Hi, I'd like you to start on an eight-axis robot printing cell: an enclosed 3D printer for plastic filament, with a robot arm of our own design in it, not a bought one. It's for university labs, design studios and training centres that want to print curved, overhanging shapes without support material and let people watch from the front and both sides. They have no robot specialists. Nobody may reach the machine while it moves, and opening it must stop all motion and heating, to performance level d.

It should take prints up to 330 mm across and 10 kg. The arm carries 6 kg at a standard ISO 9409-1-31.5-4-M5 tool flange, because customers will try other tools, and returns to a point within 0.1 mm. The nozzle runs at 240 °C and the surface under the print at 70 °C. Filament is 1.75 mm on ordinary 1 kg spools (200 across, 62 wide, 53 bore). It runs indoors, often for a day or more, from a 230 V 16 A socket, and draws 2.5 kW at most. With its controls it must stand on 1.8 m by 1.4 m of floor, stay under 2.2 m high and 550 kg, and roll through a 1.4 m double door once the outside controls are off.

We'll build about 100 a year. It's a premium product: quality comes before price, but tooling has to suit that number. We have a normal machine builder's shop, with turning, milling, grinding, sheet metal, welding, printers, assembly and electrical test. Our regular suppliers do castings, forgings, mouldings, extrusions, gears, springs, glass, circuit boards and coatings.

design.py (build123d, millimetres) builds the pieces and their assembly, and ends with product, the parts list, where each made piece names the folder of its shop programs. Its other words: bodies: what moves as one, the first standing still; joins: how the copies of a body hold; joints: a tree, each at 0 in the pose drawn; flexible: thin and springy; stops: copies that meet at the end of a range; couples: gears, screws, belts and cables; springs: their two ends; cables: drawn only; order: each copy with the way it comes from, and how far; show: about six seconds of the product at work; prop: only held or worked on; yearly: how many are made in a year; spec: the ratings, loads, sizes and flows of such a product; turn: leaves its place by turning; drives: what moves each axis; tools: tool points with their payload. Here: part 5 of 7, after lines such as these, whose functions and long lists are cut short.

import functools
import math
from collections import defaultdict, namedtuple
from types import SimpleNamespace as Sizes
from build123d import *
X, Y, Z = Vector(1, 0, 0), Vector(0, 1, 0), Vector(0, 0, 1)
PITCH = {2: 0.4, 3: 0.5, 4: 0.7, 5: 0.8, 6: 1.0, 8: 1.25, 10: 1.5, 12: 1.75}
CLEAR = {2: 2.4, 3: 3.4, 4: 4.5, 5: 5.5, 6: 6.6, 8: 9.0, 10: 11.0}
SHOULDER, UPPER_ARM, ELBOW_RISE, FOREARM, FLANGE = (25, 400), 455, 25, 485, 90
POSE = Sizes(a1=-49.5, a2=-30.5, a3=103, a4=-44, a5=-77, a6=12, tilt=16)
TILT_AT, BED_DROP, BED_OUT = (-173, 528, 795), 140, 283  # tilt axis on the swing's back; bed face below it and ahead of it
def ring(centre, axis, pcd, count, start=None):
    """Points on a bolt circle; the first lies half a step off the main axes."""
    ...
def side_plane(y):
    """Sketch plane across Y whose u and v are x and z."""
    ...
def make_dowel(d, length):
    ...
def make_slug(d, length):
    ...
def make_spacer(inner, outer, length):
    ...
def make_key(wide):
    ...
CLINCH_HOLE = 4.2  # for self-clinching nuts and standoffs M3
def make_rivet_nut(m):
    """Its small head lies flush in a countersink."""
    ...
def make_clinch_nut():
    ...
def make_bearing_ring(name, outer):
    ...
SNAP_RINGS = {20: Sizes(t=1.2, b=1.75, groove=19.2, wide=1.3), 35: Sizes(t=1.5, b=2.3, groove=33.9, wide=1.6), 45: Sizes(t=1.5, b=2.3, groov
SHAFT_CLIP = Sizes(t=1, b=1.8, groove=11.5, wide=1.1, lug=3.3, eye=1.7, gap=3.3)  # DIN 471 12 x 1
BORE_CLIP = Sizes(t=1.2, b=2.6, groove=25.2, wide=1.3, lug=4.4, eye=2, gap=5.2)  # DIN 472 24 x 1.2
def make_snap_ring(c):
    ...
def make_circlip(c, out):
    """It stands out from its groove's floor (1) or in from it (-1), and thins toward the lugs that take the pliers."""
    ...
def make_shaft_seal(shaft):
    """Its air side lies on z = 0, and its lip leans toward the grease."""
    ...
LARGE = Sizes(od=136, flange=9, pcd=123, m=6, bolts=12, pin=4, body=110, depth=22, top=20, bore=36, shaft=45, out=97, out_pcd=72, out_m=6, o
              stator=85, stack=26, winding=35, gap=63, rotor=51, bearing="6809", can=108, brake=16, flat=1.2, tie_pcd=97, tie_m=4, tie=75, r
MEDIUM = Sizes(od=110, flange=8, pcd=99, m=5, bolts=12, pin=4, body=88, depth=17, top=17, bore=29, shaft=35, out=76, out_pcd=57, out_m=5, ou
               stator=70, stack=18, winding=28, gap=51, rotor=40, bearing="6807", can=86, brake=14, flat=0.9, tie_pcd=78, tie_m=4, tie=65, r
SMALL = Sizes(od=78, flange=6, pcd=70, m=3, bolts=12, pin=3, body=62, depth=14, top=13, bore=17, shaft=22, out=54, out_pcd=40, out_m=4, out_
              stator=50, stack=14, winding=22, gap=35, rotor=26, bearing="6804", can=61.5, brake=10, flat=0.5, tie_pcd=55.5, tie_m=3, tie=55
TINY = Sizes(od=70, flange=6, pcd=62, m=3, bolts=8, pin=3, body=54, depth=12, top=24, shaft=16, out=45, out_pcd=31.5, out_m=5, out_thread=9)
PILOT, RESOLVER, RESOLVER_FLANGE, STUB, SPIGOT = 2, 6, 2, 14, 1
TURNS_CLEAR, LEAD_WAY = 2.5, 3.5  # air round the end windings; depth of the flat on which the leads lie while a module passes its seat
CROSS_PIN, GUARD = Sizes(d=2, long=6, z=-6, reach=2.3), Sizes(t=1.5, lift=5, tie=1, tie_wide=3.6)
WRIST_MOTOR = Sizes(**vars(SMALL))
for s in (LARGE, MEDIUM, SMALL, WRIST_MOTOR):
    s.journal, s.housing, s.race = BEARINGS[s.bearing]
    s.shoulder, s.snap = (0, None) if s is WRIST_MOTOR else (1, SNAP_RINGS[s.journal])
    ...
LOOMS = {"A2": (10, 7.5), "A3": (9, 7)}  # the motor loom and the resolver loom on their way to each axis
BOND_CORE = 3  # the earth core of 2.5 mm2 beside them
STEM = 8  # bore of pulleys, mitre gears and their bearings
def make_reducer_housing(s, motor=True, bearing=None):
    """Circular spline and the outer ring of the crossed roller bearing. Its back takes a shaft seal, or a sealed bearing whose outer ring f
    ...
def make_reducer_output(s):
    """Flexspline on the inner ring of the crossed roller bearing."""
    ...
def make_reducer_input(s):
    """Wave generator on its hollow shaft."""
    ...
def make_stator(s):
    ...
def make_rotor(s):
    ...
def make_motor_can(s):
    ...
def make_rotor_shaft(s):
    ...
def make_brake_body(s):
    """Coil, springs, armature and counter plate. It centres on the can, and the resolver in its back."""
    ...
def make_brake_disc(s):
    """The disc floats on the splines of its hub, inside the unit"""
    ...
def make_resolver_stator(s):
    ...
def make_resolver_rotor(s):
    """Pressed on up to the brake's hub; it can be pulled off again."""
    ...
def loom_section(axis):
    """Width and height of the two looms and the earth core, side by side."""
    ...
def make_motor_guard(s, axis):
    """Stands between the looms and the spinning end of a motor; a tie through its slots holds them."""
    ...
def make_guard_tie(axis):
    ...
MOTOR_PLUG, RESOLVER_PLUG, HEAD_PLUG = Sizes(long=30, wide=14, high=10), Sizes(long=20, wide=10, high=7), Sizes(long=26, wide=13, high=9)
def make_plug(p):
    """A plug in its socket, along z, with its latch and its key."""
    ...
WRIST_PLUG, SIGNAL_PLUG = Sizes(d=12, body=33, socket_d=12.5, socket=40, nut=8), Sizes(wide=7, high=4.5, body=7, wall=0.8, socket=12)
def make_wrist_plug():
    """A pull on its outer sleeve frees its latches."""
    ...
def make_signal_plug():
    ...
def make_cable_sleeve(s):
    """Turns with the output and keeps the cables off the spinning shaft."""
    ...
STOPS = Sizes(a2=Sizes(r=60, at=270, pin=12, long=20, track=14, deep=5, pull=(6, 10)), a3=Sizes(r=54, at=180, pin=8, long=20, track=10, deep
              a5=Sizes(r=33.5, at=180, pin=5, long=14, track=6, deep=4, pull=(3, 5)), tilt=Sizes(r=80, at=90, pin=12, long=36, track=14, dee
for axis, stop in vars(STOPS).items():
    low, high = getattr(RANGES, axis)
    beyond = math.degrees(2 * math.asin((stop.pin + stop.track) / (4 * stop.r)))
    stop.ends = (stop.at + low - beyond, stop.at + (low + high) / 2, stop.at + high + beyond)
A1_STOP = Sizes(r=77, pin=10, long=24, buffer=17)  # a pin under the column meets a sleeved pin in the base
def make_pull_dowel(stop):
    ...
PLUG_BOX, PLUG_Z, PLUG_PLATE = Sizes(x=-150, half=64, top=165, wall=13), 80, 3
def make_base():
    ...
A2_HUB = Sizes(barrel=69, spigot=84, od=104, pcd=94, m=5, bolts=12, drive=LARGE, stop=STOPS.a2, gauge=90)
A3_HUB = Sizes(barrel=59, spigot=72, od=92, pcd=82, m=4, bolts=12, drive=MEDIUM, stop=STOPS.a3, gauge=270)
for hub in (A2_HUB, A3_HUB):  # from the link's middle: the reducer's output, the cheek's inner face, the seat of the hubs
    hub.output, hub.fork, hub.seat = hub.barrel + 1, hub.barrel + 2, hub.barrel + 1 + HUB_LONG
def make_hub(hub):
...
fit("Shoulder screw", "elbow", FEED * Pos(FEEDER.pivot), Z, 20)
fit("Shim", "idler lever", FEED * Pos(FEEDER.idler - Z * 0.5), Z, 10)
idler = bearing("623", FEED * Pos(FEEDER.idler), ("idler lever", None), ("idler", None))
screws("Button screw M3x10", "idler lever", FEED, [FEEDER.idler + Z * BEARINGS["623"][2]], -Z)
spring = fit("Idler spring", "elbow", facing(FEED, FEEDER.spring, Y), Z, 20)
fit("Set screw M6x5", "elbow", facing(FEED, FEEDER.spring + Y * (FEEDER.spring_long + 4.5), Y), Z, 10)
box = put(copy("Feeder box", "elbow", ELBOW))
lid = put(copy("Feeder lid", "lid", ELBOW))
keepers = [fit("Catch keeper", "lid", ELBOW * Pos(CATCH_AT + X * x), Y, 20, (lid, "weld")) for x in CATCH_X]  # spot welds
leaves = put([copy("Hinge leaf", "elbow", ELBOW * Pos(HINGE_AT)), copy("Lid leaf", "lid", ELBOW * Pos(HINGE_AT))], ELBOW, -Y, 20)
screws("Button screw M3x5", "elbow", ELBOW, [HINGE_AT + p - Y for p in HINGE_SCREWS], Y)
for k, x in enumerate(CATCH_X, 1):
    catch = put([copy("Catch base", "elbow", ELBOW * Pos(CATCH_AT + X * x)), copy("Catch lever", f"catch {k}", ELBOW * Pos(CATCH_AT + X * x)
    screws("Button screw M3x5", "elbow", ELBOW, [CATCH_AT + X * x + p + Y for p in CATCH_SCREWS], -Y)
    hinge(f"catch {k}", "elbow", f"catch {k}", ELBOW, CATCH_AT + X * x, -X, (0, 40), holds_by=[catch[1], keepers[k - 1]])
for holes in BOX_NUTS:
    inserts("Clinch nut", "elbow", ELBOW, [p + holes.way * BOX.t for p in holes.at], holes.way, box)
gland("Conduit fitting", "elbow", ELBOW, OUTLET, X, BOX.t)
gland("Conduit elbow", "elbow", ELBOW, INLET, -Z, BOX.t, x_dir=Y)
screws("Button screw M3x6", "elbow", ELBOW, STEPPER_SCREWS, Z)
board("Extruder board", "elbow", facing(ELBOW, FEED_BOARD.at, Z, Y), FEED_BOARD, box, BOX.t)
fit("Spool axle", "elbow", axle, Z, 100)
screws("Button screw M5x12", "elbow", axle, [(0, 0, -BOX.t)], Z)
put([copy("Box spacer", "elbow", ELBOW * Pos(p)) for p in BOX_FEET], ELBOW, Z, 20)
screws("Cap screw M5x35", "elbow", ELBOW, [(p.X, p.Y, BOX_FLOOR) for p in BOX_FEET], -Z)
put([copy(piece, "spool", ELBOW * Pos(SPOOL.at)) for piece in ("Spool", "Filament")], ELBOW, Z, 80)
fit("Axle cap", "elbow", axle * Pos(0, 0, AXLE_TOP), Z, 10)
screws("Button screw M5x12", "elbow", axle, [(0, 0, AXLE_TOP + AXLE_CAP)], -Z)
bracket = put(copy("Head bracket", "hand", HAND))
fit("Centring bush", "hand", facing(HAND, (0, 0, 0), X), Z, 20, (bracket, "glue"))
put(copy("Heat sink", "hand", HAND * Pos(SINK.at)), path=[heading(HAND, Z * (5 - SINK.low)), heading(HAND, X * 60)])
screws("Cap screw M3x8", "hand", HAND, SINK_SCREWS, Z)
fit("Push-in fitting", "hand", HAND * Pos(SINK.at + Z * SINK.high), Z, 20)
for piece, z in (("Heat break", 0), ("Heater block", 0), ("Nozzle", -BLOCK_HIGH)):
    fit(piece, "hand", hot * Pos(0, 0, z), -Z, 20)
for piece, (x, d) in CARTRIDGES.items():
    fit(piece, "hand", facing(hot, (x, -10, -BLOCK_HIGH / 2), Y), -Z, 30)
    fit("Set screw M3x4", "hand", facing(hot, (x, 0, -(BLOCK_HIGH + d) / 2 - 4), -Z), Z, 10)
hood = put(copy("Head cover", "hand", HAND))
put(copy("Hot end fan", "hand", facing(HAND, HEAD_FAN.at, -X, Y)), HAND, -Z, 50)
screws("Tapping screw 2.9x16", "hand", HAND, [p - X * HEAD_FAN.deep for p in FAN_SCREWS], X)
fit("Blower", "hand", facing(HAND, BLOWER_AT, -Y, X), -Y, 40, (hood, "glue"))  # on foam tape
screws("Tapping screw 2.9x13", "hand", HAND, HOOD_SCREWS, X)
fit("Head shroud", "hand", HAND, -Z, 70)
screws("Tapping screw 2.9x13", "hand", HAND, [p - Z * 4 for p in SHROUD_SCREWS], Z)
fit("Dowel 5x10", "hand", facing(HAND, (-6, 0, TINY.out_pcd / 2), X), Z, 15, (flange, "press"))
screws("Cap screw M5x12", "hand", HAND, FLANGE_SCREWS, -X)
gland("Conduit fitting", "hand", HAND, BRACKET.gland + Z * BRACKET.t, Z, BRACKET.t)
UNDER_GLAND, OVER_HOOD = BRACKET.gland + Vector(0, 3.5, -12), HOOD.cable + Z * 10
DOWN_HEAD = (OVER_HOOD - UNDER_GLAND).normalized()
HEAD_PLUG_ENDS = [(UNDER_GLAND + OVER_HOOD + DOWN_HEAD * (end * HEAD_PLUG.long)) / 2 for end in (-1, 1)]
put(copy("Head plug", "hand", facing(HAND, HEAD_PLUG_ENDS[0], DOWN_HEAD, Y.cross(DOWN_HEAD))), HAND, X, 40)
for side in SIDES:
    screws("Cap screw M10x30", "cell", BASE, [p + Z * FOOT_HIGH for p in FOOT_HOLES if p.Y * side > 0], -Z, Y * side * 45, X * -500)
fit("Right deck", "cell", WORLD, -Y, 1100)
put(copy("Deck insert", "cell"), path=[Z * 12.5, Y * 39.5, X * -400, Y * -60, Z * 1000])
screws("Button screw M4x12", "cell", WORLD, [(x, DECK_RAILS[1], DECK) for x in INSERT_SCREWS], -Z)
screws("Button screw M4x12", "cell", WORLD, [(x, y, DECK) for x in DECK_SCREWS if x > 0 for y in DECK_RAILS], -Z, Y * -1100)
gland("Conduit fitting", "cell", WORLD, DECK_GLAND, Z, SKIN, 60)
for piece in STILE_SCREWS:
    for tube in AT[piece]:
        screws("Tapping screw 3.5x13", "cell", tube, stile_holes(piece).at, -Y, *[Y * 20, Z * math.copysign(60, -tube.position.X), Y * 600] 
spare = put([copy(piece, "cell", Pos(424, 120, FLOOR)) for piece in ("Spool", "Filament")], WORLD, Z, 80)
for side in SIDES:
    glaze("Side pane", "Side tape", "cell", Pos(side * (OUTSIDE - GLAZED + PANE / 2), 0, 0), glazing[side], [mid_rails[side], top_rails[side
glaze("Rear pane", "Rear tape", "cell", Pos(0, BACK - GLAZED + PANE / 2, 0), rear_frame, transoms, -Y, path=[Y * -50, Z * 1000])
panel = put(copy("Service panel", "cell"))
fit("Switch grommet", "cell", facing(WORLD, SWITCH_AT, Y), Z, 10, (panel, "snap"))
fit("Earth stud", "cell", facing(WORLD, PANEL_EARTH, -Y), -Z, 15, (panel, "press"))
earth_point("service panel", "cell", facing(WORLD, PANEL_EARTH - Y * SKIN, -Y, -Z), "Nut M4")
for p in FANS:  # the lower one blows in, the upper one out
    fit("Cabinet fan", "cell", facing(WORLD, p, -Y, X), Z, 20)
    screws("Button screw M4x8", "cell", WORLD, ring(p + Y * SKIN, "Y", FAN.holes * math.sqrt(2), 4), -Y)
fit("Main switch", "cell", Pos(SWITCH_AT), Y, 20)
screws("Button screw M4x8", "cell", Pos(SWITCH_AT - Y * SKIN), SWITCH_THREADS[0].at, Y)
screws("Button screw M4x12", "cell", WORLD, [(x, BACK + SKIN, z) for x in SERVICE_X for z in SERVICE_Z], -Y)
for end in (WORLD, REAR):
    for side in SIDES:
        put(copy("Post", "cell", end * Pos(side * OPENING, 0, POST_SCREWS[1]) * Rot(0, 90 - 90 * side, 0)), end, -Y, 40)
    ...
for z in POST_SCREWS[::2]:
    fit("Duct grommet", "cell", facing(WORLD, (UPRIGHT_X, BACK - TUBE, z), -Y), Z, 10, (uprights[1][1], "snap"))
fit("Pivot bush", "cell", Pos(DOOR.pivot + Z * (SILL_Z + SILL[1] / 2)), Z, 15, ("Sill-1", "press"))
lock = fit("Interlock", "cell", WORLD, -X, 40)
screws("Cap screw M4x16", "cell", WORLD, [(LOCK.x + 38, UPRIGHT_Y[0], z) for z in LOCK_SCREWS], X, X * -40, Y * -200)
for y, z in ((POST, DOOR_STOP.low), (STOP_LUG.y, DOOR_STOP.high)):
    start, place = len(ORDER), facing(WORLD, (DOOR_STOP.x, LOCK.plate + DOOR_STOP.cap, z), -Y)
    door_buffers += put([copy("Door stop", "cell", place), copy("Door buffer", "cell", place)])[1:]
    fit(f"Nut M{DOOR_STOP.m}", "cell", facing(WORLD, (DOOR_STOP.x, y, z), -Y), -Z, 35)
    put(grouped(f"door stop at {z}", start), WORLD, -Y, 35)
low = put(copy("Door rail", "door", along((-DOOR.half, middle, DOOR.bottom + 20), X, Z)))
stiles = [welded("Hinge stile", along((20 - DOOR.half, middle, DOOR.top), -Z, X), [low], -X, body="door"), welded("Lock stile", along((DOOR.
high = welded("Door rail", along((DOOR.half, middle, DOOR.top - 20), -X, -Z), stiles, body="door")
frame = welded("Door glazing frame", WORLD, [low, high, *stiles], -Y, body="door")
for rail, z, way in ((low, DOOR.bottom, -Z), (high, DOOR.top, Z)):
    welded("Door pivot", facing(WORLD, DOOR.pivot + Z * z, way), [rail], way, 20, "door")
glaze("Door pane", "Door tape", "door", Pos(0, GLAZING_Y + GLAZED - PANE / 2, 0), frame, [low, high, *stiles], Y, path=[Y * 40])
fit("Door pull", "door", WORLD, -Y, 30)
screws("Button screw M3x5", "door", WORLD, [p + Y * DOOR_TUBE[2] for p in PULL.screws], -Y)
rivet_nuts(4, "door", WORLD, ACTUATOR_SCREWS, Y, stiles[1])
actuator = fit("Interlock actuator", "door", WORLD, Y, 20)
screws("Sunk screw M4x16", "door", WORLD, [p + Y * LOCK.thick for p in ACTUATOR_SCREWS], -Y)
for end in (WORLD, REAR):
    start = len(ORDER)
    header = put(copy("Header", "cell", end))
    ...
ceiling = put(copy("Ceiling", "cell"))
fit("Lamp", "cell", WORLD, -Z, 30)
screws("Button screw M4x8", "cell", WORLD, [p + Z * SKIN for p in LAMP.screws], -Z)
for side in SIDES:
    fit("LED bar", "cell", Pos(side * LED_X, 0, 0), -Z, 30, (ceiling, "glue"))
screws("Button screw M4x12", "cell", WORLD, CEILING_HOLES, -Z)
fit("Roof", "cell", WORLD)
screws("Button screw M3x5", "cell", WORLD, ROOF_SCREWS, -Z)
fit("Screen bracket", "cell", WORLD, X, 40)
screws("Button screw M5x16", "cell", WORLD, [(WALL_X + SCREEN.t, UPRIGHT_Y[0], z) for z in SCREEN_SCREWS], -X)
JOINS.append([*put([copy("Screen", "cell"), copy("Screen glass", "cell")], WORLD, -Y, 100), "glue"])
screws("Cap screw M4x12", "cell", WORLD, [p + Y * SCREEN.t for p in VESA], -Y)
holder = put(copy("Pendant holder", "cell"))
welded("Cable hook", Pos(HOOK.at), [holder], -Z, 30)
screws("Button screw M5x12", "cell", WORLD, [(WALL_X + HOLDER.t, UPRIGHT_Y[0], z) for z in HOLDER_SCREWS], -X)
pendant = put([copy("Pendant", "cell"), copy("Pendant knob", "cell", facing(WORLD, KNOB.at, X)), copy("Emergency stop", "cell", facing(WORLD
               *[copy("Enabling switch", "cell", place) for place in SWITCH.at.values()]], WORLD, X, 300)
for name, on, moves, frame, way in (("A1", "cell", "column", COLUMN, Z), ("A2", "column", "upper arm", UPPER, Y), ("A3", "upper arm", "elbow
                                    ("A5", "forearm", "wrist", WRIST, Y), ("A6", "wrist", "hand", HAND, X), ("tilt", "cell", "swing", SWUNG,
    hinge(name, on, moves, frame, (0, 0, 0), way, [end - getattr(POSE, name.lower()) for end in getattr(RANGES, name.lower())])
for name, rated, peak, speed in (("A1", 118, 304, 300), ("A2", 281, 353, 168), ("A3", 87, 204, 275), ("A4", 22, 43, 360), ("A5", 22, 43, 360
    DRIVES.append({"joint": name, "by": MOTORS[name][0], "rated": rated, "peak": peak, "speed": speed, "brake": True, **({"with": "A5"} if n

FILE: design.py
DRIVES.append({"joint": "feed", "by": [stepper, feed_shaft], "rated": 0.6, "peak": 0.8, "speed": 360, "brake": False})


CABLES = []
ORANGE, BLUE, BLACK, GREY, RED, EARTH = "orange rubber", "blue rubber", "black rubber", "grey rubber", "red rubber", "#8db630 rubber"


def on(body, frame, *points):
    return [(body, spot(frame, p)) for p in points]


def laid(d, finish, *corners, bend=4, continues=None):
    """A cable that runs straight from corner to corner and rounds each with so many diameters."""
    points = [p for _, p in corners]
    ways = [(b - a).normalized() for a, b in zip(points, points[1:])]
    backs = [0, *[bend * d * math.tan(math.radians(a.get_angle(b)) / 2) for a, b in zip(ways, ways[1:])], 0]
    through = [[corners[0][0], points[0], ways[0]]]
    for k, way in enumerate(ways):
        length = (points[k + 1] - points[k]).length
        share = min(1, length / (backs[k] + backs[k + 1] + 1e-6))
        for body, p in ((corners[k][0], points[k] + way * backs[k] * share), (corners[k + 1][0], points[k + 1] - way * backs[k + 1] * share)):
            through += [[body, p, way]] * ((p - through[-1][1]).length > 0.5)
    if continues:
        continues.extend(through[1:])
    else:
        CABLES.append({"d": d, "finish": finish, "through": through})
    return through


def hung(d, finish, *points):
    """A cable that hangs in curves through its points; a third entry gives its direction there."""
    beside = lambda k: (points[min(k + 1, len(points) - 1)][1] - points[k][1]).normalized() if k == 0 else (points[k][1] - points[k - 1][1]).normalized()
    CABLES.append({"d": d, "finish": finish, "through": [[p[0], p[1], p[2] if len(p) > 2 else (beside(k) + beside(min(k + 1, len(points) - 1))).normalized()] for k, p in enumerate(points)]})


def splice(corner):
    """Parts the cable that was laid last where it passes this corner; a branch leaves it there."""
    through = CABLES[-1]["through"]
    k = min(range(len(through)), key=lambda k: (through[k][1] - corner[1]).length)
    if k < len(through) - 1:
        CABLES[-1:] = [{**CABLES[-1], "through": part} for part in (through[:k + 1], through[k:])]
    return tuple(through[k][:2])


def leads(label):
    """From a motor to its plugs: phases, earth and brake in PTFE wire of 0.75 mm2; the resolver's cable, and the winding's thermistor beside it."""
    _, mouth, s, body = MOTORS[label]
    power, signal, way = plugs(label)
    wires = [(1.5, finish, Vector(s.stator / 2 - 1 - TURNS_CLEAR, p.Y, p.Z), power + Y * (2 * p.Y + p.Z - s.leads_at))
             for finish, p in zip((ORANGE, ORANGE, ORANGE, EARTH), ring((0, 0, s.leads_at), "X", 2.2, 4))]
    wires += [(1.5, finish, Vector(s.side, y, -s.can_length - 7), power + Y * y) for finish, y in ((RED, -4.5), (BLACK, 4.5))]
    wires += [(2.5, BLUE, Vector(s.resolver / 2, 0, -s.can_length - s.brake - 4), signal), (0.7, GREY, Vector(s.stator / 2 - 1 - TURNS_CLEAR, -1.6, s.leads_at), signal + Y * 2.5)]
    for d, finish, start, end in wires:
        out = Vector(s.side + (7 if way == X else 13), start.Y, start.Z)
        laid(d, finish, *on(body, mouth, start, out, end - way * (7 if way == X else 4), end))


def behind_plug(label, k, run):
    """The last two corners of a branch that ends in a motor's plug (0) or its resolver's (1)."""
    _, mouth, _, body = MOTORS[label]
    at, way = plugs(label)[k] + plugs(label)[2] * (MOTOR_PLUG, RESOLVER_PLUG)[k].long, plugs(label)[2]
    return on(body, mouth, at + way * run, at)

def into_lug(name, run=12):
    body, place = EARTHED[name]
    return on(body, place, *[(LUG.end + x, 0, LOCK_WASHER + LUG.tube / 2) for x in (run, 0)])


def looms(k):
    """The inner way of the motor loom (0), the resolver loom (1) or the earth core (2), which lie side by side; each part ends where branches leave."""
    beside = lambda axis: [sum((*LOOMS[axis], BOND_CORE)[:n]) + d / 2 - loom_section(axis)[0] / 2 for n, d in enumerate((*LOOMS[axis], BOND_CORE))][k]
    w, v, a2, a3 = beside("A2"), beside("A3"), math.radians(POSE.a2), math.radians(POSE.a3)
    at_a2, at_a3, inner = -w * (1 + math.sin(a2)) / math.cos(a2), v * (math.cos(a3) - 1) / math.sin(a3), {}
    for axis, hub in (("A2", A2_HUB), ("A3", A3_HUB)):  # along each guard
        inner[axis] = hub.drive.top - hub.output + hub.drive.depth + hub.drive.guard_at + GUARD.t + LOOMS[axis][0] / 2 + 0.2
    tie, cheek, tine = spot(BASE_TIE, (w, 0, 0)), CHEEK + 6, TINE + 9.5
    loop = [(tie.X, tie.Y, 20 + w), (-55, tie.Y, 20 + w), (5, 69, 22 + w), (69, 20, 28 + w), (35, -64, 36 + w), (-64, -64, 44 + w), (-64, 0, 50 + w), (-w, 0, 50 + w)]  # slack for the turn of A1
    first = [[POWER_PLUG.at + Vector(POWER_PLUG.tail, 14, 0), (tie.X, 14, POWER_PLUG.at.Z), (tie.X, tie.Y, 66)], [(tie.X, 28, 104), (tie.X, tie.Y, 66)], [(-125, 40, 141), (tie.X, 40, 141), (tie.X, tie.Y, 66)]][k]
    across = TO_CHEEK.cross(Z) * -w
    return {"A2": [*on("cell", BASE, *first, *loop), *on("column", COLUMN, across + Z * HARNESS_Z, IN_CHEEK + Vector(-w, 0, HARNESS_Z), IN_CHEEK + Vector(-w, 0, LOOM_HOLE.z - 14),
                                                         (SHOULDER[0] - w, cheek, LOOM_HOLE.z + 16)),
                   *on("upper arm", UPPER, (at_a2, cheek, w), (at_a2, inner["A2"], w), (75, inner["A2"], w), (165, 25, w))],
            "A3": [*on("upper arm", UPPER, (165, 25, w), (230, 0, 16 + v), (305, 0, 16 + v), (305, tine, 16 + v), (345, tine, 16 + v), (400, tine, v)),
                   *on("elbow", ELBOW, (at_a3, tine, v), (at_a3, inner["A3"], v), (46, inner["A3"], v))]}


# The arm's looms are one bought set with all their branches, plugs and lugs, and end in the elbow. Each is thinner beyond every motor that it has served.
FORKS = []
for k, finish in enumerate((ORANGE, BLUE, EARTH)):
    FORKS.append({})
    for axis, corners in looms(k).items():
        laid((*LOOMS[axis], BOND_CORE)[k], finish, *corners, bend=3)
        if k == 2:
            FORKS[k][axis + " link"] = splice(*(on("column", COLUMN, (SHOULDER[0] - 9, CHEEK, LOOM_HOLE.z + 16)) if axis == "A2" else on("upper arm", UPPER, (UPPER_ARM - 45, TINE + 9.5, 8))))
        FORKS[k][axis] = corners[-1]
    FORKS[k]["A1"] = looms(k)["A2"][0]


def through_a4(lane, y, z):
    """From a lane over the motor of A3, through the sleeve of A4 at (y, z), to the fork in the forearm."""
    return [*on("elbow", ELBOW, (72, *lane), (106, y, ELBOW_RISE + z), (190, y, ELBOW_RISE + z)), *on("forearm", FORE, (240, y, z))]


# The wrist's harness is a second set: one cable for both motors and brakes, one for each resolver, and an earth core with a lug. Its elbow end is threaded through
# the sleeve of A4, 12.8 wide: the power plug (12 across) first, then the lug (8 x 4.2) and the two signal plugs (7 x 4.5) beside the cables. Each has a loop behind the elbow's cover.
for name, k, serves, d, finish, run, loop, lane, in_sleeve in (("power", 0, ("A5", "A6"), 6.5, ORANGE, 26, -41, 39, (2.9, 0)), ("A5", 1, ("A5",), 3, BLUE, 11, -42, 28.5, (-1.5, 4)),
                                                               ("A6", 1, ("A6",), 3, BLUE, 15, -37, 23.5, (-4.3, 0))):
    p, fork = ELBOW_PLUGS[name], spot(ELBOW.inverse(), FORKS[k]["A3"][1])
    laid(d, finish, FORKS[k]["A3"], *on("elbow", ELBOW, fork + X * run, (fork.X + run, p.at.Y, p.at.Z), p.at + X * p.front), bend=3)
    corners = through_a4((lane, p.at.Z), *in_sleeve)
    laid(d, finish, *on("elbow", ELBOW, p.at - X * p.back, (loop, p.at.Y, p.at.Z), (loop, lane, p.at.Z)), *corners, bend=3)
    FORKS[k].update(dict.fromkeys(serves, corners[-1]))
corners = through_a4((15, 50), -1.5, -4)
laid(BOND_CORE, EARTH, *into_lug("wrist harness", 16)[::-1], *on("elbow", ELBOW, (-52, 9, 41), (-30, 15, 50)), *corners, bend=3)
FORKS[2].update(dict.fromkeys(("A5", "A6"), corners[-1]))
for label, at in (("A2", "A2"), ("A3", "A3"), ("A4", "A3"), ("A5", "A5"), ("A6", "A6")):
    leads(label)
    for k, (d, finish) in enumerate(((4.5, ORANGE), (2.5, BLUE), (1.5, EARTH))):
        by = on("elbow", ELBOW, (110, 42, 4)) * (label == "A3")
        laid(d, finish, FORKS[k][at], *by, *behind_plug(label, k % 2, 16 if by or k != 1 else 10), bend=3)
leads("A1")
on_board = lambda u, v, high: (PLUG_BOX.x + RESOLVER_BOARD.lift + BOARD_THICK + high, u, RESOLVER_BOARD.z + v)
laid(4.5, ORANGE, *on("cell", BASE, POWER_PLUG.at + X * POWER_PLUG.tail), behind_plug("A1", 0, 0)[1])
laid(1.5, EARTH, FORKS[2]["A1"], *behind_plug("A1", 0, 10))
laid(2.5, BLUE, *on("cell", BASE, *[on_board(*RESOLVER_BOARD.sockets[-1], high) for high in (6, 15)]), *behind_plug("A1", 1, 14), bend=3)
for u, v in RESOLVER_BOARD.sockets[:-1]:
    laid(2.5, BLUE, *on("cell", BASE, on_board(u, v, 6), on_board(u, v, 17), (-114, 0.2 * u + 8, 116 if v > 0 else 112)), FORKS[1]["A1"], bend=3)
for finish, w in ((RED, -3), (BLACK, 0), (BLUE, 3)):  # 24 V, 0 V and the bus
    laid(2, finish, *on("cell", BASE, DATA_PLUG + Vector(10, 0, w), DATA_PLUG + Vector(17, 0, w), on_board(-56, w, -4.6), on_board(-56, w, 14), *[on_board(RESOLVER_BOARD.supply, w, high) for high in (14, 6)]), bend=3)
laid(BOND_CORE, EARTH, *on("cell", BASE, POWER_PLUG.at + Vector(POWER_PLUG.tail, 24, 10), POWER_PLUG.at + Vector(POWER_PLUG.tail + 10, 24, 10)), FORKS[2]["A1"], bend=3)
laid(BOND_CORE, EARTH, FORKS[2]["A1"], *into_lug("base", 10), bend=3)
laid(BOND_CORE, EARTH, FORKS[2]["A2 link"], *into_lug("column"), bend=3)
laid(BOND_CORE, EARTH, FORKS[2]["A3 link"], *into_lug("upper arm", 6.5), bend=3)
laid(BOND_CORE, EARTH, FORKS[2]["A3"], *on("elbow", ELBOW, (52, 43, 45), (0, 43, 53), (-36, 41, 42), (-54, 2, 27), (-70.6, 2, 27)), *into_lug("elbow")[1:], bend=3)
laid(BOND_CORE, EARTH, FORKS[2]["A5"], *on("forearm", FORE, (290, -4, 14), (340, -10, 35), (380, -15, 35), (401, -24, 14), (401, -42, 0), (401, -55.6, 0)), *into_lug("forearm")[1:], bend=3)
for finish, w in ((RED, -1), (BLACK, 1)):
    laid(1.5, finish, FORKS[1]["A6"], *on("forearm", FORE, (275, 36, 12 + w), (TOOL_SOCKET.X, 36, 12 + w), (TOOL_SOCKET.X, 36, 3 * w), (TOOL_SOCKET.X, FOREARM_SIDE - 8, 3 * w)))


def socket(unit, k, high):
    """Socket k, of two rows of five, on a unit in the cabinet, and a point above it."""
    (x, y), (w, deep, tall) = GEAR[unit]
    return on("cell", WORLD, *[(x + 0.16 * w * (k % 5 - 2), y - (0.38 - 0.06 * (k // 5)) * deep, z) for z in (FLOOR + tall + 12, high)])


def cell(*points):
    return on("cell", WORLD, *points)


# mains, earth and the supply of each unit
MAINS = SWITCH_AT - Y * SKIN
laid(9, BLACK, *cell(SWITCH_AT + Vector(0, 22, -75), (0, BACK + 22, 420), (0, DEPTH + 30, 300), (0, DEPTH + 30, 4.5), (0, DEPTH + 250, 4.5)))
for unit, k, x, z in (("Arm controller", 4, -5, 3), ("Bed drive", 4, 0, -5), ("Power supply", 0, 5, 3)):
    laid(6, BLACK, *cell(SWITCH_AT + Vector(x, 3, z), MAINS + Vector(x, -45, z)), *socket(unit, k, 640)[::-1])
laid(3, EARTH, *cell(SWITCH_AT + Vector(-6, 3, -4), MAINS + Vector(-6, -30, -4), (EARTH_AT.X, 1050, 400)), *into_lug("frame", 46))
laid(3, EARTH, *cell(SWITCH_AT + Vector(6, 3, -4), MAINS + Vector(6, -30, -4), MAINS + Vector(20, -30, -70), MAINS + Vector(70, -6, -75)), *into_lug("service panel", 25))
for end, d, finish, k, z, y in ((POWER_PLUG.at - X * POWER_PLUG.long, 16, ORANGE, 3, 560, 1045), (DATA_PLUG - X * 60, 7, BLUE, 2, 590, 1010)):
    end = spot(BASE, end)
    laid(d, finish, *socket("Arm controller", k, z), *cell((-100, y, z), (end.X, y, z), (end.X, y, end.Z), end), bend=3.1)
for unit, k, j, d in (("Arm controller", 1, 0, 4), ("Bed drive", 3, 1, 4), ("Power supply", 1, 2, 8)):  # safe torque off; the 24 V of heaters and feeder in 2 x 2.5 mm2
    laid(d, GREY, *socket(unit, k, 470 + 12 * j), *socket("Safety relay", j, 470 + 12 * j)[::-1])
for p, k in zip(FANS, (2, 3)):
    laid(3, BLACK, *socket("Power supply", k, 440), *cell((110, 1040, 440), (p.X, 1040, 440), (p.X, BACK - 12, 440), (p.X, BACK - 12, p.Z - FAN.side / 2)))
laid(4, BLUE, *socket("Arm controller", 0, 520), *socket("Bed drive", 2, 520)[::-1])  # field bus
laid(4, BLUE, *socket("Bed drive", 7, 545), *cell((60, 955, 545)), *socket("Heater controller", 5, 545)[::-1])
laid(7, RED, *socket("Safety relay", 4, 445), *cell((110, 930, 445)), *socket("Heater controller", 0, 445)[::-1])

# tilt, turn and the bed's heater
behind, beam = Vector(TILT_AT) + Y * 150, BEAM.bottom + 27
down_swing = lambda x, z, end: on("swing", SWUNG, (x, -26, z), (x, -26, -50), SWING_TIE + Vector(x, 0, 18), (x, SWING_TIE.Y, end))  # over the screws' heads and through the tie
for label in ("tilt", "turn"):
    leads(label)
for k, (d, finish, w) in enumerate(((7, ORANGE, -6.5), (4, BLUE, 6.5))):  # each motor's cable has its earth core
    laid(d, finish, *socket("Bed drive", 5 + k, 560 + 20 * k), *cell((TILT_AT[0] + 17 * k, 700, 560 + 20 * k)), *behind_plug("tilt", k, 60 - 10 * k), bend=3.1)
    last = behind_plug("turn", k, 30)
    laid(d, finish, *socket("Bed drive", k, TILT_AT[2] - 60 - 10 * k), *cell(behind + Vector(w, 50, 0), behind + X * w),
         *down_swing(w, 0, spot(SWUNG.inverse(), last[0][1]).Z), *last, bend=3.1)
laid(BOND_CORE, EARTH, *socket("Bed drive", 9, TILT_AT[2] - 85), *cell(behind + Vector(0, 50, 8), behind + Z * 8), *on("swing", SWUNG, (0, -42, 8), (-25, -42, -40), (-25, -24, -70)), *into_lug("swing", 20))
laid(7, RED, *socket("Heater controller", 2, 660), *cell((60, 938, 660), behind + Vector(0.6, 50, -8)), *down_swing(0.6, -8, -241), *on("swing", SWUNG, (0, -100, beam), (0, SLIP_RING.d / 2 - BED_OUT, beam)), bend=3.1)
for way, d, finish in zip(HEATER_WAYS, (2.5, 2, 2.5), (RED, GREY, BLACK)):  # 1.5 mm2 to the heater, and its thermistor's pair
    rise = SLIP_RING.at.Z + SLIP_RING.long + SLIP_RING.stub - BED_UNDER
    laid(d, finish, *on("bed", TABLE, way * 2 + Z * rise, way * 2 - Z * (BED.lift / 2), way * 52 - Z * (BED.lift / 2), way * (BED.heater[0] / 2) - Z * BED.heater[2]), bend=3.1)

# screen, interlock, pendant and lamps
WALL = INSIDE - 8
laid(7, BLACK, *socket("Power supply", 4, 340), *cell((PORT.X - 3, 708, 340), PORT + Vector(-3, 90, 0), PORT + Vector(-3, -52, 0), BUNDLE + Z * 330, BUNDLE + Z * WALL_PORTS[0][1], (WALL - 10, 400, WALL_PORTS[0][1]),
                                                       (WALL - 10, *WALL_PORTS[0]), (WALL_X + 55, *WALL_PORTS[0]), (WALL_X + 14, 280, 1100), (WALL_X + 14, 190, 1200), (650, 170, 1250), (650, SCREEN.y[1], 1250)))
laid(4, BLUE, *socket("Arm controller", 7, 495), *cell((150, 700, 495)), splice(*cell((PORT.X - 40, 708, 340))))  # the screen's data
laid(4, BLACK, *socket("Safety relay", 8, 390), *cell((PORT.X + 3.5, 688, 390), PORT + Vector(3.5, 90, 0), PORT + Vector(3.5, -48, -4), BUNDLE + Vector(6.5, 0, 318), BUNDLE + Vector(6.5, 0, 870), (WALL + 3, 470, 900),
                                                       (WALL + 3, 440, MID_RAIL), (WALL + 3, UPRIGHT_Y[0], MID_RAIL), (WALL + 3, UPRIGHT_Y[0], LOCK.z[0])))
COIL = Sizes(top=HOOK.at.Z - HOOK.drop + 28, x=HOOK.at.X, radii=(98, 102, 72, 100, 84, 96, 104))
turns = [("cell", Vector(COIL.x - r * math.sin(a), HOOK.at.Y - 82 + 2.3 * (4 * n + k), COIL.top - r + r * math.cos(a)), Vector(-math.cos(a), 0.02, -math.sin(a)))
         for n, r in enumerate(COIL.radii) for k, a in enumerate(math.pi / 2 * q for q in range(4))]
hung(7, GREY, (*cell(RELIEF.at + RELIEF.way * RELIEF.long)[0], RELIEF.way), *cell((903, 130, 554), (894, 125, 445), (874, 120, 358), (903, 118, 244), (962, 140, 110), (1005, 135, 55), (1030, 100, 48), (1015, 70, 90),
                                                                       (935, 86, 225), (885, 80, 357), (855, 76, 460)), *turns,
     *cell((750, 144, 562), (690, 148, 544), (655, 180, 490), (655, 230, 400), (650, 300, 310), (695, 520, 300), (665, WALL_PORTS[1][0] - 20, 300)), (*cell((WALL_X + 25, *WALL_PORTS[1]))[0], -X), (*cell((WALL - 20, *WALL_PORTS[1]))[0], -X))
laid(7, GREY, *cell((WALL - 20, *WALL_PORTS[1]), (494, *WALL_PORTS[1]), (440, 690, 270), (300, 660, 450), (-120, 660, 450)), *socket("Arm controller", 9, 450)[::-1], continues=CABLES[-1]["through"])
hung(6, BLACK, (*cell((848, 130, 838))[0], X), *cell((895, 130, 812), (910, 130, 770), (898, 130, 730)), (*cell((868, 130, 714))[0], -X))  # hand strap
duct, under = BACK - TUBE, CEILING - 6
for finish, w in ((RED, -1.5), (BLACK, 1.5)):  # the rear upright is their duct
    x = UPRIGHT_X + w
    laid(2.5, finish, *socket("Power supply", 7 + (w > 0), POST_SCREWS[0]), *cell((120 + w, 1000 - w, POST_SCREWS[0]), (x, 1000 - w, POST_SCREWS[0]), (x, duct + 18, POST_SCREWS[0]), (x, duct + 18, POST_SCREWS[2]), (x, duct - 14, POST_SCREWS[2]),
                                                                      (x, duct - 14, under - 10), (LED_X + w, duct - 20, under), (LED_X + w, BACK - 90, under)))
    for side in SIDES:
        laid(2.5, finish, *cell((side * (LED_X - 8) + w, BACK - 90, under), (side * (LED_X - 8) + w, duct - 22 + w, under), (side * 220 + w, duct - 22 + w, under), (side * 220 + w, LAMP.y[1], under)))

# conduits to the feeder box and on to the head
SPOUT = (Y - Z).normalized()
laid(7, GREY, *socket("Power supply", 6, 620), *cell((110, 975, 620), (DECK_GLAND.X, DECK_GLAND.Y, 620), DECK_GLAND + Z * 14))
BUS_AT, TO_FEEDER = splice(*cell((110, 975, 620))), CABLES[-1]["through"]
laid(4, BLUE, *socket("Arm controller", 8, 635), *cell((-100, 940, 635)), BUS_AT)  # the extruder's bus
laid(4, RED, *socket("Safety relay", 6, 605), *cell((20, 940, 605)), BUS_AT)  # the switched feed of its heater and stepper
hung(CONDUIT, "black plastic", (*cell(DECK_GLAND + Z * 14)[0], Z), (*cell(DECK_GLAND + Z * 40)[0], Z), *cell((440, 922, 1092)), *on("upper arm", UPPER, (-50, -22, 92), (30, -22, 92)),
     ("upper arm", spot(UPPER, CLAMP_AT + Vector(-7, 0, CLAMP_HIGH)), heading(UPPER, X)), ("upper arm", spot(UPPER, CLAMP_AT + Vector(7, 0, CLAMP_HIGH)), heading(UPPER, X)), *on("upper arm", UPPER, (215, -8, 78), (295, 45, 80), (365, 113, 57), (440, 141, 10)),
     *[("elbow", spot(ELBOW, INLET - Z * KNEE + SPOUT * (KNEE + k)), heading(ELBOW, -SPOUT)) for k in (12, 0)])
TO_FEEDER += CABLES[-1]["through"][1:]  # the cable runs on in it
HEAD_GLAND = BRACKET.gland + Z * BRACKET.t


def to_head(d, finish, u=0, v=0, side=0, **more):
    """The head's conduit, or what runs in it: u and v place that in the box's fitting, v and side in the head's."""
    return laid(d, finish, *on("elbow", ELBOW, *[OUTLET + Vector(x, u, v) for x in (14, 52)]), *on("forearm", WORLD, *[(v - 221, 232 + side, z) for z in (1112, 1026)]),
                *on("hand", HAND, *[HEAD_GLAND + Vector(v, side, z) for z in (52, 14)]), bend=3.3 * CONDUIT / d, **more)


to_head(CONDUIT, "black plastic")

# inside the box and the head
TOP_OF_BOARD, board_x = BOX_FLOOR + FEED_BOARD.lift + BOARD_THICK + 6, FEED_BOARD.at.X + FEED_BOARD.v / 2 - 1
laid(7, GREY, *on("elbow", ELBOW, INLET + (SPOUT - Z) * KNEE, INLET - Z * KNEE, INLET + Z * 15), continues=TO_FEEDER)
for finish, x, y in ((RED, board_x, 37), (BLACK, board_x, 41), (RED, board_x, 26), (BLUE, -47, 48)):  # 24 V, 0 V, the switched feed and the bus
    laid(2.5, finish, *on("elbow", ELBOW, INLET + Z * 15, INLET + Z * 26.5, (x, y + 14, TOP_OF_BOARD + 8), (x, y, TOP_OF_BOARD)))
laid(5, BLACK, *on("elbow", ELBOW, (board_x, -40, TOP_OF_BOARD), (40, -45, 116), (90, -20, 116), (90, FEED_AT.Y, 116), (FEED_AT.X - STEPPER.side / 2, FEED_AT.Y, 116)))
laid(1.75, "#e8732a plastic", *on("elbow", ELBOW, (SPOOL.at.X, SPOOL.at.Y + SPOOL.wound / 2 + 0.9, OUTLET.Z), (FEED_AT.X - 30, OUTLET.Y, OUTLET.Z), (FEED_AT.X + 8, OUTLET.Y, OUTLET.Z)), bend=20)
liner = laid(4, "white plastic", *on("elbow", ELBOW, (FEED_AT.X + 8, OUTLET.Y, OUTLET.Z), OUTLET + X * 14))  # it runs from the wheel right into the heat break
to_head(4, "white plastic", side=-3, continues=liner)
laid(4, "white plastic", *on("hand", HAND, HEAD_GLAND + Vector(0, -3, 14), HEAD_GLAND + Vector(0, -3, -22), (NOZZLE.X, NOZZLE.Y, -25), (NOZZLE.X, NOZZLE.Y, BLOCK_TOP + NECK + 3)), bend=10, continues=liner)
SPLIT, BLOCK_SIDE = HOOD.cable - Z * 16, Vector(NOZZLE.X, NOZZLE.Y - 10, BLOCK_TOP - BLOCK_HIGH / 2)
heater, sensor, fuse = (BLOCK_SIDE + X * x for x, _ in CARTRIDGES.values())
to_block = lambda end, w: [(10, 14, -58 - w), (10, -26, -58 - w), (end.X, -26, -78), (end.X, -26, end.Z), end]
for d, finish, y, v, rest in ((1.5, RED, 14, 2.4, to_block(fuse + Z, 0)), (1.5, BLACK, 18, -2.4, to_block(heater - X, 2)), (2.8, GREY, -8, 0, [])):  # the heater's leads; six cores for fans and thermistor
    wire = laid(d, finish, *on("elbow", ELBOW, (board_x, y, TOP_OF_BOARD), (5, 36, 120 + v), (150, 45, 120 + v), (150, 55, OUTLET.Z - 10 + v), *[OUTLET + Vector(x, -6, v) for x in (-18, 14)]))
    to_head(d, finish, -6, v, 3.5, continues=wire)
    laid(d, finish, *on("hand", HAND, *[p + X * v for p in (HEAD_GLAND + Vector(0, 3.5, 14), UNDER_GLAND, HEAD_PLUG_ENDS[0])]), bend=3.1, continues=wire)
    laid(d, finish, *on("hand", HAND, *[p + X * v for p in (HEAD_PLUG_ENDS[1], OVER_HOOD, SPLIT)], *rest), bend=3.1)
for wrapped in ((UNDER_GLAND + DOWN_HEAD * 3, HEAD_PLUG_ENDS[0]), (HEAD_PLUG_ENDS[1], OVER_HOOD, HOOD.cable - Z * 2)):  # their wrap of cloth tape
    laid(13, BLACK, *on("hand", HAND, *wrapped), bend=3)
for x, w in ((0.6, 4), (-0.6, 5.5)):
    laid(1, "white rubber", *on("hand", HAND, SPLIT, *to_block(sensor + X * x, w)), bend=3.1)
laid(1.5, RED, *on("hand", HAND, fuse - Z * 0.8, fuse - Vector(0, 6, 0.8), heater + Vector(-1.8, -6, -1.8), heater - Vector(1.8, 0, 1.8)), bend=3)  # the fuse lies in series with the heater
for rest in (((48, 18, -64), (50, HEAD_FAN.at.Y + HEAD_FAN.side / 2, -64)), ((HOOD.cable.X, HOOD.cable.Y, -62), (HOOD.cable.X, BLOWER_AT.Y - 10, -62))):  # fan and blower
    for finish, w in ((RED, -0.6), (BLACK, 0.6)):
        laid(1.2, finish, *on("hand", HAND, SPLIT, *[Vector(p) + Z * w for p in rest]))

hung(1.75, "#e8732a plastic", *on("cell", AT["Spool"][-1], (-53, 76, 36), (-26, 100, 50), (4, 112, 72), (40, 112, 88), (66, 106, 88)))  # the spare spool's loose end


def threads(*features):
    return [{"male": False, "d": f.d, "pitch": PITCH[f.d], "from": Vector(p), "to": Vector(p) + f.way * f.depth} for f in features for p in f.at]


def thread(d, pitch, z0, z1, male=True):
    return {"male": male, "d": d, "pitch": pitch, "from": [0, 0, z0], "to": [0, 0, z1]}


def placed(piece, shape):
    return [place * shape for place in AT[piece]]


if __name__ == "__main__":
    assembly = Compound(children=[
        *placed("Base", make_base()),  # Base
        *placed("Column", make_column()),  # Column
        *placed("Upper arm", make_upper_arm()),  # Upper arm
        *placed("Elbow", make_elbow()),  # Elbow
        *placed("Forearm", make_forearm()),  # Forearm
        *placed("Wrist", make_wrist()),  # Wrist
        *placed("Cheek cover", make_cheek_cover()),  # Cheek cover
        *placed("Tine cover", make_tine_cover()),  # Tine cover
        *placed("Elbow cover", make_elbow_cover()),  # Elbow cover
        *placed("A5 belt cover", make_belt_cover(-1)),  # A5 belt cover
        *placed("A6 belt cover", make_belt_cover(1)),  # A6 belt cover
        *placed("Head cover", make_head_cover()),  # Head cover
        *placed("Head shroud", make_head_shroud()),  # Head shroud
        *placed("A2 hub", make_hub(A2_HUB)),  # A2 hub
        *placed("A2 trunnion", make_trunnion(A2_HUB)),  # A2 trunnion
        *placed("A3 hub", make_hub(A3_HUB)),  # A3 hub
        *placed("A3 trunnion", make_trunnion(A3_HUB)),  # A3 trunnion
        *placed("A5 hub", make_a5_hub()),  # A5 hub
        *placed("Gear carrier", make_gear_carrier()),  # Gear carrier
        *placed("A5 shaft", make_a5_shaft()),  # A5 shaft
        *placed("Cross shaft", make_cross_shaft()),  # Cross shaft
        *placed("Wrist motor shaft", make_wrist_motor_shaft()),  # Wrist motor shaft
        *placed("Motor plate", make_motor_plate()),  # Motor plate
        *placed("A2 motor guard", make_motor_guard(LARGE, "A2")),  # A2 motor guard
        *placed("A3 motor guard", make_motor_guard(MEDIUM, "A3")),  # A3 motor guard
        *placed("End ring", make_end_ring()),  # End ring
        *placed("Plug plate", make_plug_plate()),  # Plug plate
        *placed("Resolver board", make_board(RESOLVER_BOARD)),  # Resolver board
        *placed("Large reducer housing", make_reducer_housing(LARGE)),  # Large reducer housing
        *placed("Large reducer output", make_reducer_output(LARGE)),  # Large reducer output
        *placed("Large reducer input", make_reducer_input(LARGE)),  # Large reducer input
        *placed("Shoulder reducer housing", make_reducer_housing(LARGE)),  # Shoulder reducer housing
        *placed("Shoulder reducer output", make_reducer_output(LARGE)),  # Shoulder reducer output
        *placed("Shoulder reducer input", make_reducer_input(LARGE)),  # Shoulder reducer input
        *placed("Medium reducer housing", make_reducer_housing(MEDIUM)),  # Medium reducer housing
        *placed("Medium reducer output", make_reducer_output(MEDIUM)),  # Medium reducer output
        *placed("Medium reducer input", make_reducer_input(MEDIUM)),  # Medium reducer input
        *placed("Elbow reducer housing", make_reducer_housing(MEDIUM)),  # Elbow reducer housing
        *placed("Elbow reducer output", make_reducer_output(MEDIUM)),  # Elbow reducer output
        *placed("Elbow reducer input", make_reducer_input(MEDIUM)),  # Elbow reducer input
        *placed("Small reducer housing", make_reducer_housing(SMALL)),  # Small reducer housing
        *placed("Small reducer output", make_reducer_output(SMALL)),  # Small reducer output
        *placed("Small reducer input", make_reducer_input(SMALL)),  # Small reducer input
        *placed("Bend reducer housing", make_reducer_housing(SMALL, motor=False, bearing=A5_FLOATING)),  # Bend reducer housing
        *placed("Bend reducer output", make_reducer_output(SMALL)),  # Bend reducer output
        *placed("Bend reducer input", make_bend_input()),  # Bend reducer input
        *placed("Flange reducer housing", make_reducer_housing(TINY, motor=False)),  # Flange reducer housing
        *placed("Flange reducer output", make_reducer_output(TINY)),  # Flange reducer output
        *placed("Flange reducer input", make_flange_input()),  # Flange reducer input
        *placed("Large motor can", make_motor_can(LARGE)),  # Large motor can
        *placed("Large rotor shaft", make_rotor_shaft(LARGE)),  # Large rotor shaft
        *placed("Large cable sleeve", make_cable_sleeve(LARGE)),  # Large cable sleeve
        *placed("Large stator", make_stator(LARGE)),  # Large stator
        *placed("Large rotor", make_rotor(LARGE)),  # Large rotor
        *placed("Large brake", make_brake_body(LARGE)),  # Large brake
        *placed("Large brake disc", make_brake_disc(LARGE)),  # Large brake disc
        *placed("Large resolver", make_resolver_stator(LARGE)),  # Large resolver
        *placed("Large resolver rotor", make_resolver_rotor(LARGE)),  # Large resolver rotor
        *placed("Medium motor can", make_motor_can(MEDIUM)),  # Medium motor can
        *placed("Medium rotor shaft", make_rotor_shaft(MEDIUM)),  # Medium rotor shaft
        *placed("Medium cable sleeve", make_cable_sleeve(MEDIUM)),  # Medium cable sleeve
        *placed("Medium stator", make_stator(MEDIUM)),  # Medium stator
        *placed("Medium rotor", make_rotor(MEDIUM)),  # Medium rotor
        *placed("Medium brake", make_brake_body(MEDIUM)),  # Medium brake
        *placed("Medium brake disc", make_brake_disc(MEDIUM)),  # Medium brake disc
        *placed("Medium resolver", make_resolver_stator(MEDIUM)),  # Medium resolver
        *placed("Medium resolver rotor", make_resolver_rotor(MEDIUM)),  # Medium resolver rotor
        *placed("Small motor can", make_motor_can(SMALL)),  # Small motor can
        *placed("Wrist motor can", make_motor_can(WRIST_MOTOR)),  # Wrist motor can
        *placed("Small rotor shaft", make_rotor_shaft(SMALL)),  # Small rotor shaft
        *placed("Small cable sleeve", make_cable_sleeve(SMALL)),  # Small cable sleeve
        *placed("Small stator", make_stator(SMALL)),  # Small stator
        *placed("Small rotor", make_rotor(SMALL)),  # Small rotor
        *placed("Small brake", make_brake_body(SMALL)),  # Small brake
        *placed("Small brake disc", make_brake_disc(SMALL)),  # Small brake disc
        *placed("Small resolver", make_resolver_stator(SMALL)),  # Small resolver
        *placed("Small resolver rotor", make_resolver_rotor(SMALL)),  # Small resolver rotor
        *placed("Bearing 623 inner", make_bearing_ring("623", False)),  # Bearing 623 inner
        *placed("Bearing 623 outer", make_bearing_ring("623", True)),  # Bearing 623 outer
        *placed("Bearing 688 inner", make_bearing_ring("688", False)),  # Bearing 688 inner
        *placed("Bearing 688 outer", make_bearing_ring("688", True)),  # Bearing 688 outer
        *placed("Bearing 6803 inner", make_bearing_ring("6803", False)),  # Bearing 6803 inner
        *placed("Bearing 6803 outer", make_bearing_ring("6803", True)),  # Bearing 6803 outer
        *placed("Bearing 6804 inner", make_bearing_ring("6804", False)),  # Bearing 6804 inner
        *placed("Bearing 6804 outer", make_bearing_ring("6804", True)),  # Bearing 6804 outer
        *placed("Bearing 6807 inner", make_bearing_ring("6807", False)),  # Bearing 6807 inner
        *placed("Bearing 6807 outer", make_bearing_ring("6807", True)),  # Bearing 6807 outer
        *placed("Bearing 6808 inner", make_bearing_ring("6808", False)),  # Bearing 6808 inner
        *placed("Bearing 6808 outer", make_bearing_ring("6808", True)),  # Bearing 6808 outer
        *placed("Bearing 6809 inner", make_bearing_ring("6809", False)),  # Bearing 6809 inner
        *placed("Bearing 6809 outer", make_bearing_ring("6809", True)),  # Bearing 6809 outer
        *placed("Bearing 6811 inner", make_bearing_ring("6811", False)),  # Bearing 6811 inner
        *placed("Bearing 6811 outer", make_bearing_ring("6811", True)),  # Bearing 6811 outer
        *placed("Bearing 6901 inner", make_bearing_ring("6901", False)),  # Bearing 6901 inner
        *placed("Bearing 6901 outer", make_bearing_ring("6901", True)),  # Bearing 6901 outer
        *placed("Snap ring 20", make_snap_ring(SNAP_RINGS[20])),  # Snap ring 20
        *placed("Snap ring 35", make_snap_ring(SNAP_RINGS[35])),  # Snap ring 35
        *placed("Snap ring 45", make_snap_ring(SNAP_RINGS[45])),  # Snap ring 45
        *placed("Shaft circlip", make_circlip(SHAFT_CLIP, 1)),  # Shaft circlip
        *placed("Bore circlip", make_circlip(BORE_CLIP, -1)),  # Bore circlip
        *placed("Shaft seal 16", make_shaft_seal(16)),  # Shaft seal 16
        *placed("Shaft seal 22", make_shaft_seal(22)),  # Shaft seal 22
        *placed("Shaft seal 35", make_shaft_seal(35)),  # Shaft seal 35
        *placed("Shaft seal 45", make_shaft_seal(45)),  # Shaft seal 45
        *placed("Pulley", make_pulley()),  # Pulley
        *placed("A5 belt", make_belt(FOREARM - MOTOR_X[-1])),  # A5 belt
        *placed("A6 belt", make_belt(FOREARM - MOTOR_X[1])),  # A6 belt
        *placed("Mitre gear", make_mitre_gear()),  # Mitre gear
        *placed("Gear spacer", make_spacer(STEM + 0.1, 10, CARRIER.inner - MITRE.back)),  # Gear spacer
        *placed("Key 2x2", make_key(2)),  # Key 2x2
        *placed("Key 4x4", make_key(4)),  # Key 4x4
        *placed("Guard spacer", make_spacer(CLEAR[4], 7, GUARD.lift)),  # Guard spacer
        *placed("Stop pin 5x14", make_pull_dowel(STOPS.a5)),  # Stop pin 5x14
        *placed("Stop pin 8x20", make_pull_dowel(STOPS.a3)),  # Stop pin 8x20
        *placed("Stop pin 10x24", make_dowel(10, 24)),  # Stop pin 10x24
        *placed("Stop pin 12x20", make_pull_dowel(STOPS.a2)),  # Stop pin 12x20
        *placed("Stop pin 12x36", make_dowel(12, 36)),  # Stop pin 12x36
        *placed("Buffer 6", make_slug(6, 4)),  # Buffer 6
        *placed("Buffer 10", make_slug(10, 5)),  # Buffer 10
        *placed("Buffer 14", make_slug(14, 5)),  # Buffer 14

        *placed("Buffer sleeve", make_spacer(A1_STOP.pin, A1_STOP.buffer, A1_STOP.long / 2)),  # Buffer sleeve
        *placed("Column plug", make_blanking_plug(COLUMN_HATCH, 8)),  # Column plug
        *placed("Forearm plug", make_blanking_plug(FOREARM_HATCH, 5)),  # Forearm plug
        *placed("Base connector", make_connector(20, 10, 60, 28)),  # Base connector
        *placed("Power connector", make_power_connector()),  # Power connector
        *placed("Motor plug", make_plug(MOTOR_PLUG)),  # Motor plug
        *placed("Resolver plug", make_plug(RESOLVER_PLUG)),  # Resolver plug
        *placed("Wrist plug", make_wrist_plug()),  # Wrist plug
        *placed("Signal plug", make_signal_plug()),  # Signal plug
        *placed("Head plug", make_plug(HEAD_PLUG)),  # Head plug
        *placed("Tool socket", make_connector(12, 8, 20, 17)),  # Tool socket
        *placed("Lock nut", make_nut(20, 24, 4)),  # Lock nut
        *placed("Conduit fitting", make_conduit_fitting()),  # Conduit fitting
        *placed("Conduit elbow", make_conduit_fitting(elbow=True)),  # Conduit elbow
        *placed("Conduit clamp", make_conduit_clamp()),  # Conduit clamp
        *placed("Standoff M3x6", make_spacer(3, CLINCH_HOLE, 6)),  # Standoff M3x6
        *placed("Standoff M3x20", make_spacer(3, CLINCH_HOLE, 20)),  # Standoff M3x20
        *placed("Clinch nut", make_clinch_nut()),  # Clinch nut
        *placed("Rivet nut M4", make_rivet_nut(4)),  # Rivet nut M4
        *placed("Rivet nut M6", make_rivet_nut(6)),  # Rivet nut M6
        *placed("Earth stud", make_dowel(4, 10)),  # Earth stud
        *placed("Nut M4", make_nut(4, 7, 3.2)),  # Nut M4
        *placed("Nut M6", make_nut(DOOR_STOP.m, *DOOR_STOP.nut)),  # Nut M6
        *placed("Cable gland", make_cable_gland()),  # Cable gland
        *placed("Gland nut", make_nut(16, 22, 5)),  # Gland nut
        *placed("Cable tie", make_cable_tie()),  # Cable tie
        *placed("Loom tie", make_cable_tie(*loom_section("A2"), 0)),  # Loom tie
        *placed("Plug tie", make_cable_tie(WRIST_PLUG.socket_d, WRIST_PLUG.socket_d, 0, PLUG_TIE.mount, PLUG_TIE.band)),  # Plug tie
        *placed("A2 guard tie", make_guard_tie("A2")),  # A2 guard tie
        *placed("A3 guard tie", make_guard_tie("A3")),  # A3 guard tie
        *placed("Slip ring", make_slip_ring()),  # Slip ring
        *placed("Slip ring rotor", make_spacer(5, SLIP_RING.rotor, SLIP_RING.long + SLIP_RING.stub - SLIP_RING.thick - 0.1)),  # Slip ring rotor
        *placed("Slip ring coupling", make_spacer(SLIP_RING.rotor - 0.5, 25.5, 5)),  # Slip ring coupling
        *placed("Box spacer", make_spacer(5.5, 16, BOX.floor - ELBOW_TOP)),  # Box spacer
        *placed("Feeder box", make_feeder_box()),  # Feeder box
        *placed("Feeder lid", make_feeder_lid()),  # Feeder lid
        *placed("Hinge leaf", make_hinge_leaf(-1)),  # Hinge leaf
        *placed("Lid leaf", make_hinge_leaf(1)),  # Lid leaf
        *placed("Catch base", make_catch_base()),  # Catch base
        *placed("Catch lever", make_catch_lever()),  # Catch lever
        *placed("Catch keeper", make_catch_keeper()),  # Catch keeper
        *placed("Spool", make_spool()),  # Spool
        *placed("Filament", make_wound_filament()),  # Filament
        *placed("Spool axle", make_spool_axle()),  # Spool axle
        *placed("Axle cap", make_spacer(CLEAR[5], 64, AXLE_CAP)),  # Axle cap
        *placed("Stepper", make_stepper()),  # Stepper
        *placed("Stepper shaft", make_dowel(STEPPER.shaft - 0.02, STEPPER.tip + 15.9 - PILOT)),  # Stepper shaft
        *placed("Feed wheel", make_feed_wheel()),  # Feed wheel
        *placed("Feeder body", make_feeder_body()),  # Feeder body
        *placed("Idler lever", make_idler_lever()),  # Idler lever
        *placed("Idler spring", make_spacer(3.4, 5, FEEDER.spring_long - 0.5)),  # Idler spring
        *placed("Shoulder screw", make_shoulder_screw()),  # Shoulder screw
        *placed("Shim", make_spacer(3.1, 5, 0.5)),  # Shim
        *placed("Push-in fitting", make_push_in_fitting()),  # Push-in fitting
        *placed("Extruder board", make_board(FEED_BOARD)),  # Extruder board
        *placed("Head bracket", make_head_bracket()),  # Head bracket
        *placed("Centring bush", make_centring_bush()),  # Centring bush
        *placed("Heat sink", make_heat_sink()),  # Heat sink
        *placed("Heater block", make_heater_block()),  # Heater block
        *placed("Heat break", make_heat_break()),  # Heat break
        *placed("Nozzle", make_nozzle()),  # Nozzle
        *placed("Cartridge heater", make_dowel(6, 20)),  # Cartridge heater
        *placed("Thermistor", make_dowel(3, 15)),  # Thermistor
        *placed("Thermal fuse", make_dowel(4, 15)),  # Thermal fuse
        *placed("Hot end fan", make_fan(30, 10, 24, 3.2)),  # Hot end fan
        *placed("Blower", make_blower()),  # Blower
        *placed("Goblet", make_goblet()),  # Goblet
        *placed("Swing arm", make_swing_arm()),  # Swing arm
        *placed("Swing beam", make_swing_beam()),  # Swing beam
        *placed("Swing cover", make_swing_cover()),  # Swing cover
        *placed("Swing front", make_swing_front()),  # Swing front
        *placed("Bed", make_bed()),  # Bed
        *placed("Bed insulator", make_bed_insulator()),  # Bed insulator
        *placed("Print surface", make_print_surface()),  # Print surface
        *placed("Bed heater", make_spacer(*BED.heater)),  # Bed heater
        *placed("Side beam", make_tube("Side beam")),  # Side beam
        *placed("Cross beam", make_tube("Cross beam")),  # Cross beam
        *placed("End beam", make_tube("End beam")),  # End beam
        *placed("Pedestal leg", make_tube("Pedestal leg")),  # Pedestal leg
        *placed("Tilt leg", make_tube("Tilt leg")),  # Tilt leg
        *placed("Upright", make_tube("Upright")),  # Upright
        *placed("Right upright", make_tube("Right upright")),  # Right upright
        *placed("Side rail", make_tube("Side rail")),  # Side rail
        *placed("Roof rail", make_tube("Roof rail")),  # Roof rail
        *placed("Side stile", make_tube("Side stile")),  # Side stile
        *placed("Floor rail", make_tube("Floor rail")),  # Floor rail
        *placed("Top rail", make_tube("Top rail")),  # Top rail
        *placed("Deck rail", make_tube("Deck rail")),  # Deck rail
        *placed("Rear rail", make_tube("Rear rail")),  # Rear rail
        *placed("Rear stile", make_tube("Rear stile")),  # Rear stile
        *placed("Rear transom", make_tube("Rear transom")),  # Rear transom
        *placed("Sill", make_tube("Sill")),  # Sill
        *placed("Door rail", make_tube("Door rail")),  # Door rail
        *placed("Hinge stile", make_tube("Hinge stile")),  # Hinge stile
        *placed("Lock stile", make_tube("Lock stile")),  # Lock stile
        *placed("Floor plate", make_floor_plate()),  # Floor plate
        *placed("Pedestal plate", make_pedestal_plate()),  # Pedestal plate
        *placed("Tilt plate", make_tilt_plate()),  # Tilt plate
        *placed("Leg pad", make_leg_pad()),  # Leg pad
        *placed("Shim washer", make_spacer(CLEAR[8], 50, PAD.shim)),  # Shim washer
        *placed("Castor plate", make_castor_plate()),  # Castor plate
        *placed("Stop lug", make_stop_lug()),  # Stop lug
        *placed("Left wall", make_side_wall(False)),  # Left wall
        *placed("Right wall", make_side_wall(True)),  # Right wall
        *placed("Rear wall", make_rear_wall()),  # Rear wall
        *placed("Ceiling", make_ceiling()),  # Ceiling
        *placed("Service panel", make_service_panel()),  # Service panel
        *placed("Roof", make_roof()),  # Roof
        *placed("Left cabinet front", make_cabinet_front(-1)),  # Left cabinet front
        *placed("Right cabinet front", make_cabinet_front(1)),  # Right cabinet front
        *placed("Left deck", make_deck(-1)),  # Left deck
        *placed("Right deck", make_deck(1)),  # Right deck
        *placed("Deck insert", make_deck_insert()),  # Deck insert
        *placed("Side glazing frame", make_side_glazing_frame()),  # Side glazing frame
        *placed("Door glazing frame", make_door_glazing_frame()),  # Door glazing frame
        *placed("Rear glazing frame", make_rear_glazing_frame()),  # Rear glazing frame
        *placed("Post", make_post()),  # Post
        *placed("Header", make_header()),  # Header
        *placed("Light strip", make_slab((-TRIM, TRIM), (DOOR.face, DOOR.face + HEADER.recess), (HEADER.bottom + 0.5, HEADER.step - 0.5))),  # Light strip
        *placed("Door pivot", make_door_pivot()),  # Door pivot
        *placed("Door pull", make_door_pull()),  # Door pull
        *placed("Screen bracket", make_screen_bracket()),  # Screen bracket
        *placed("Pendant holder", make_pendant_holder()),  # Pendant holder
        *placed("Cable hook", make_cable_hook()),  # Cable hook
        *placed("Door pane", make_square_pane((-DOOR_X, DOOR_X), DOOR_Z)),  # Door pane
        *placed("Side pane", make_side_pane()),  # Side pane
        *placed("Rear pane", make_square_pane(*REAR_WINDOW)),  # Rear pane
        *placed("Door tape", make_tape(DOOR_OPENING, -3, side_plane(0))),  # Door tape
        *placed("Side tape", make_tape(SIDE_WINDOW, 5, Plane.YZ)),  # Side tape
        *placed("Rear tape", make_tape(REAR_OPENING, -3, side_plane(0))),  # Rear tape
        *placed("Setting block", make_slab((-40, 40), (-PANE, 0), (0, CLIP.gap))),  # Setting block
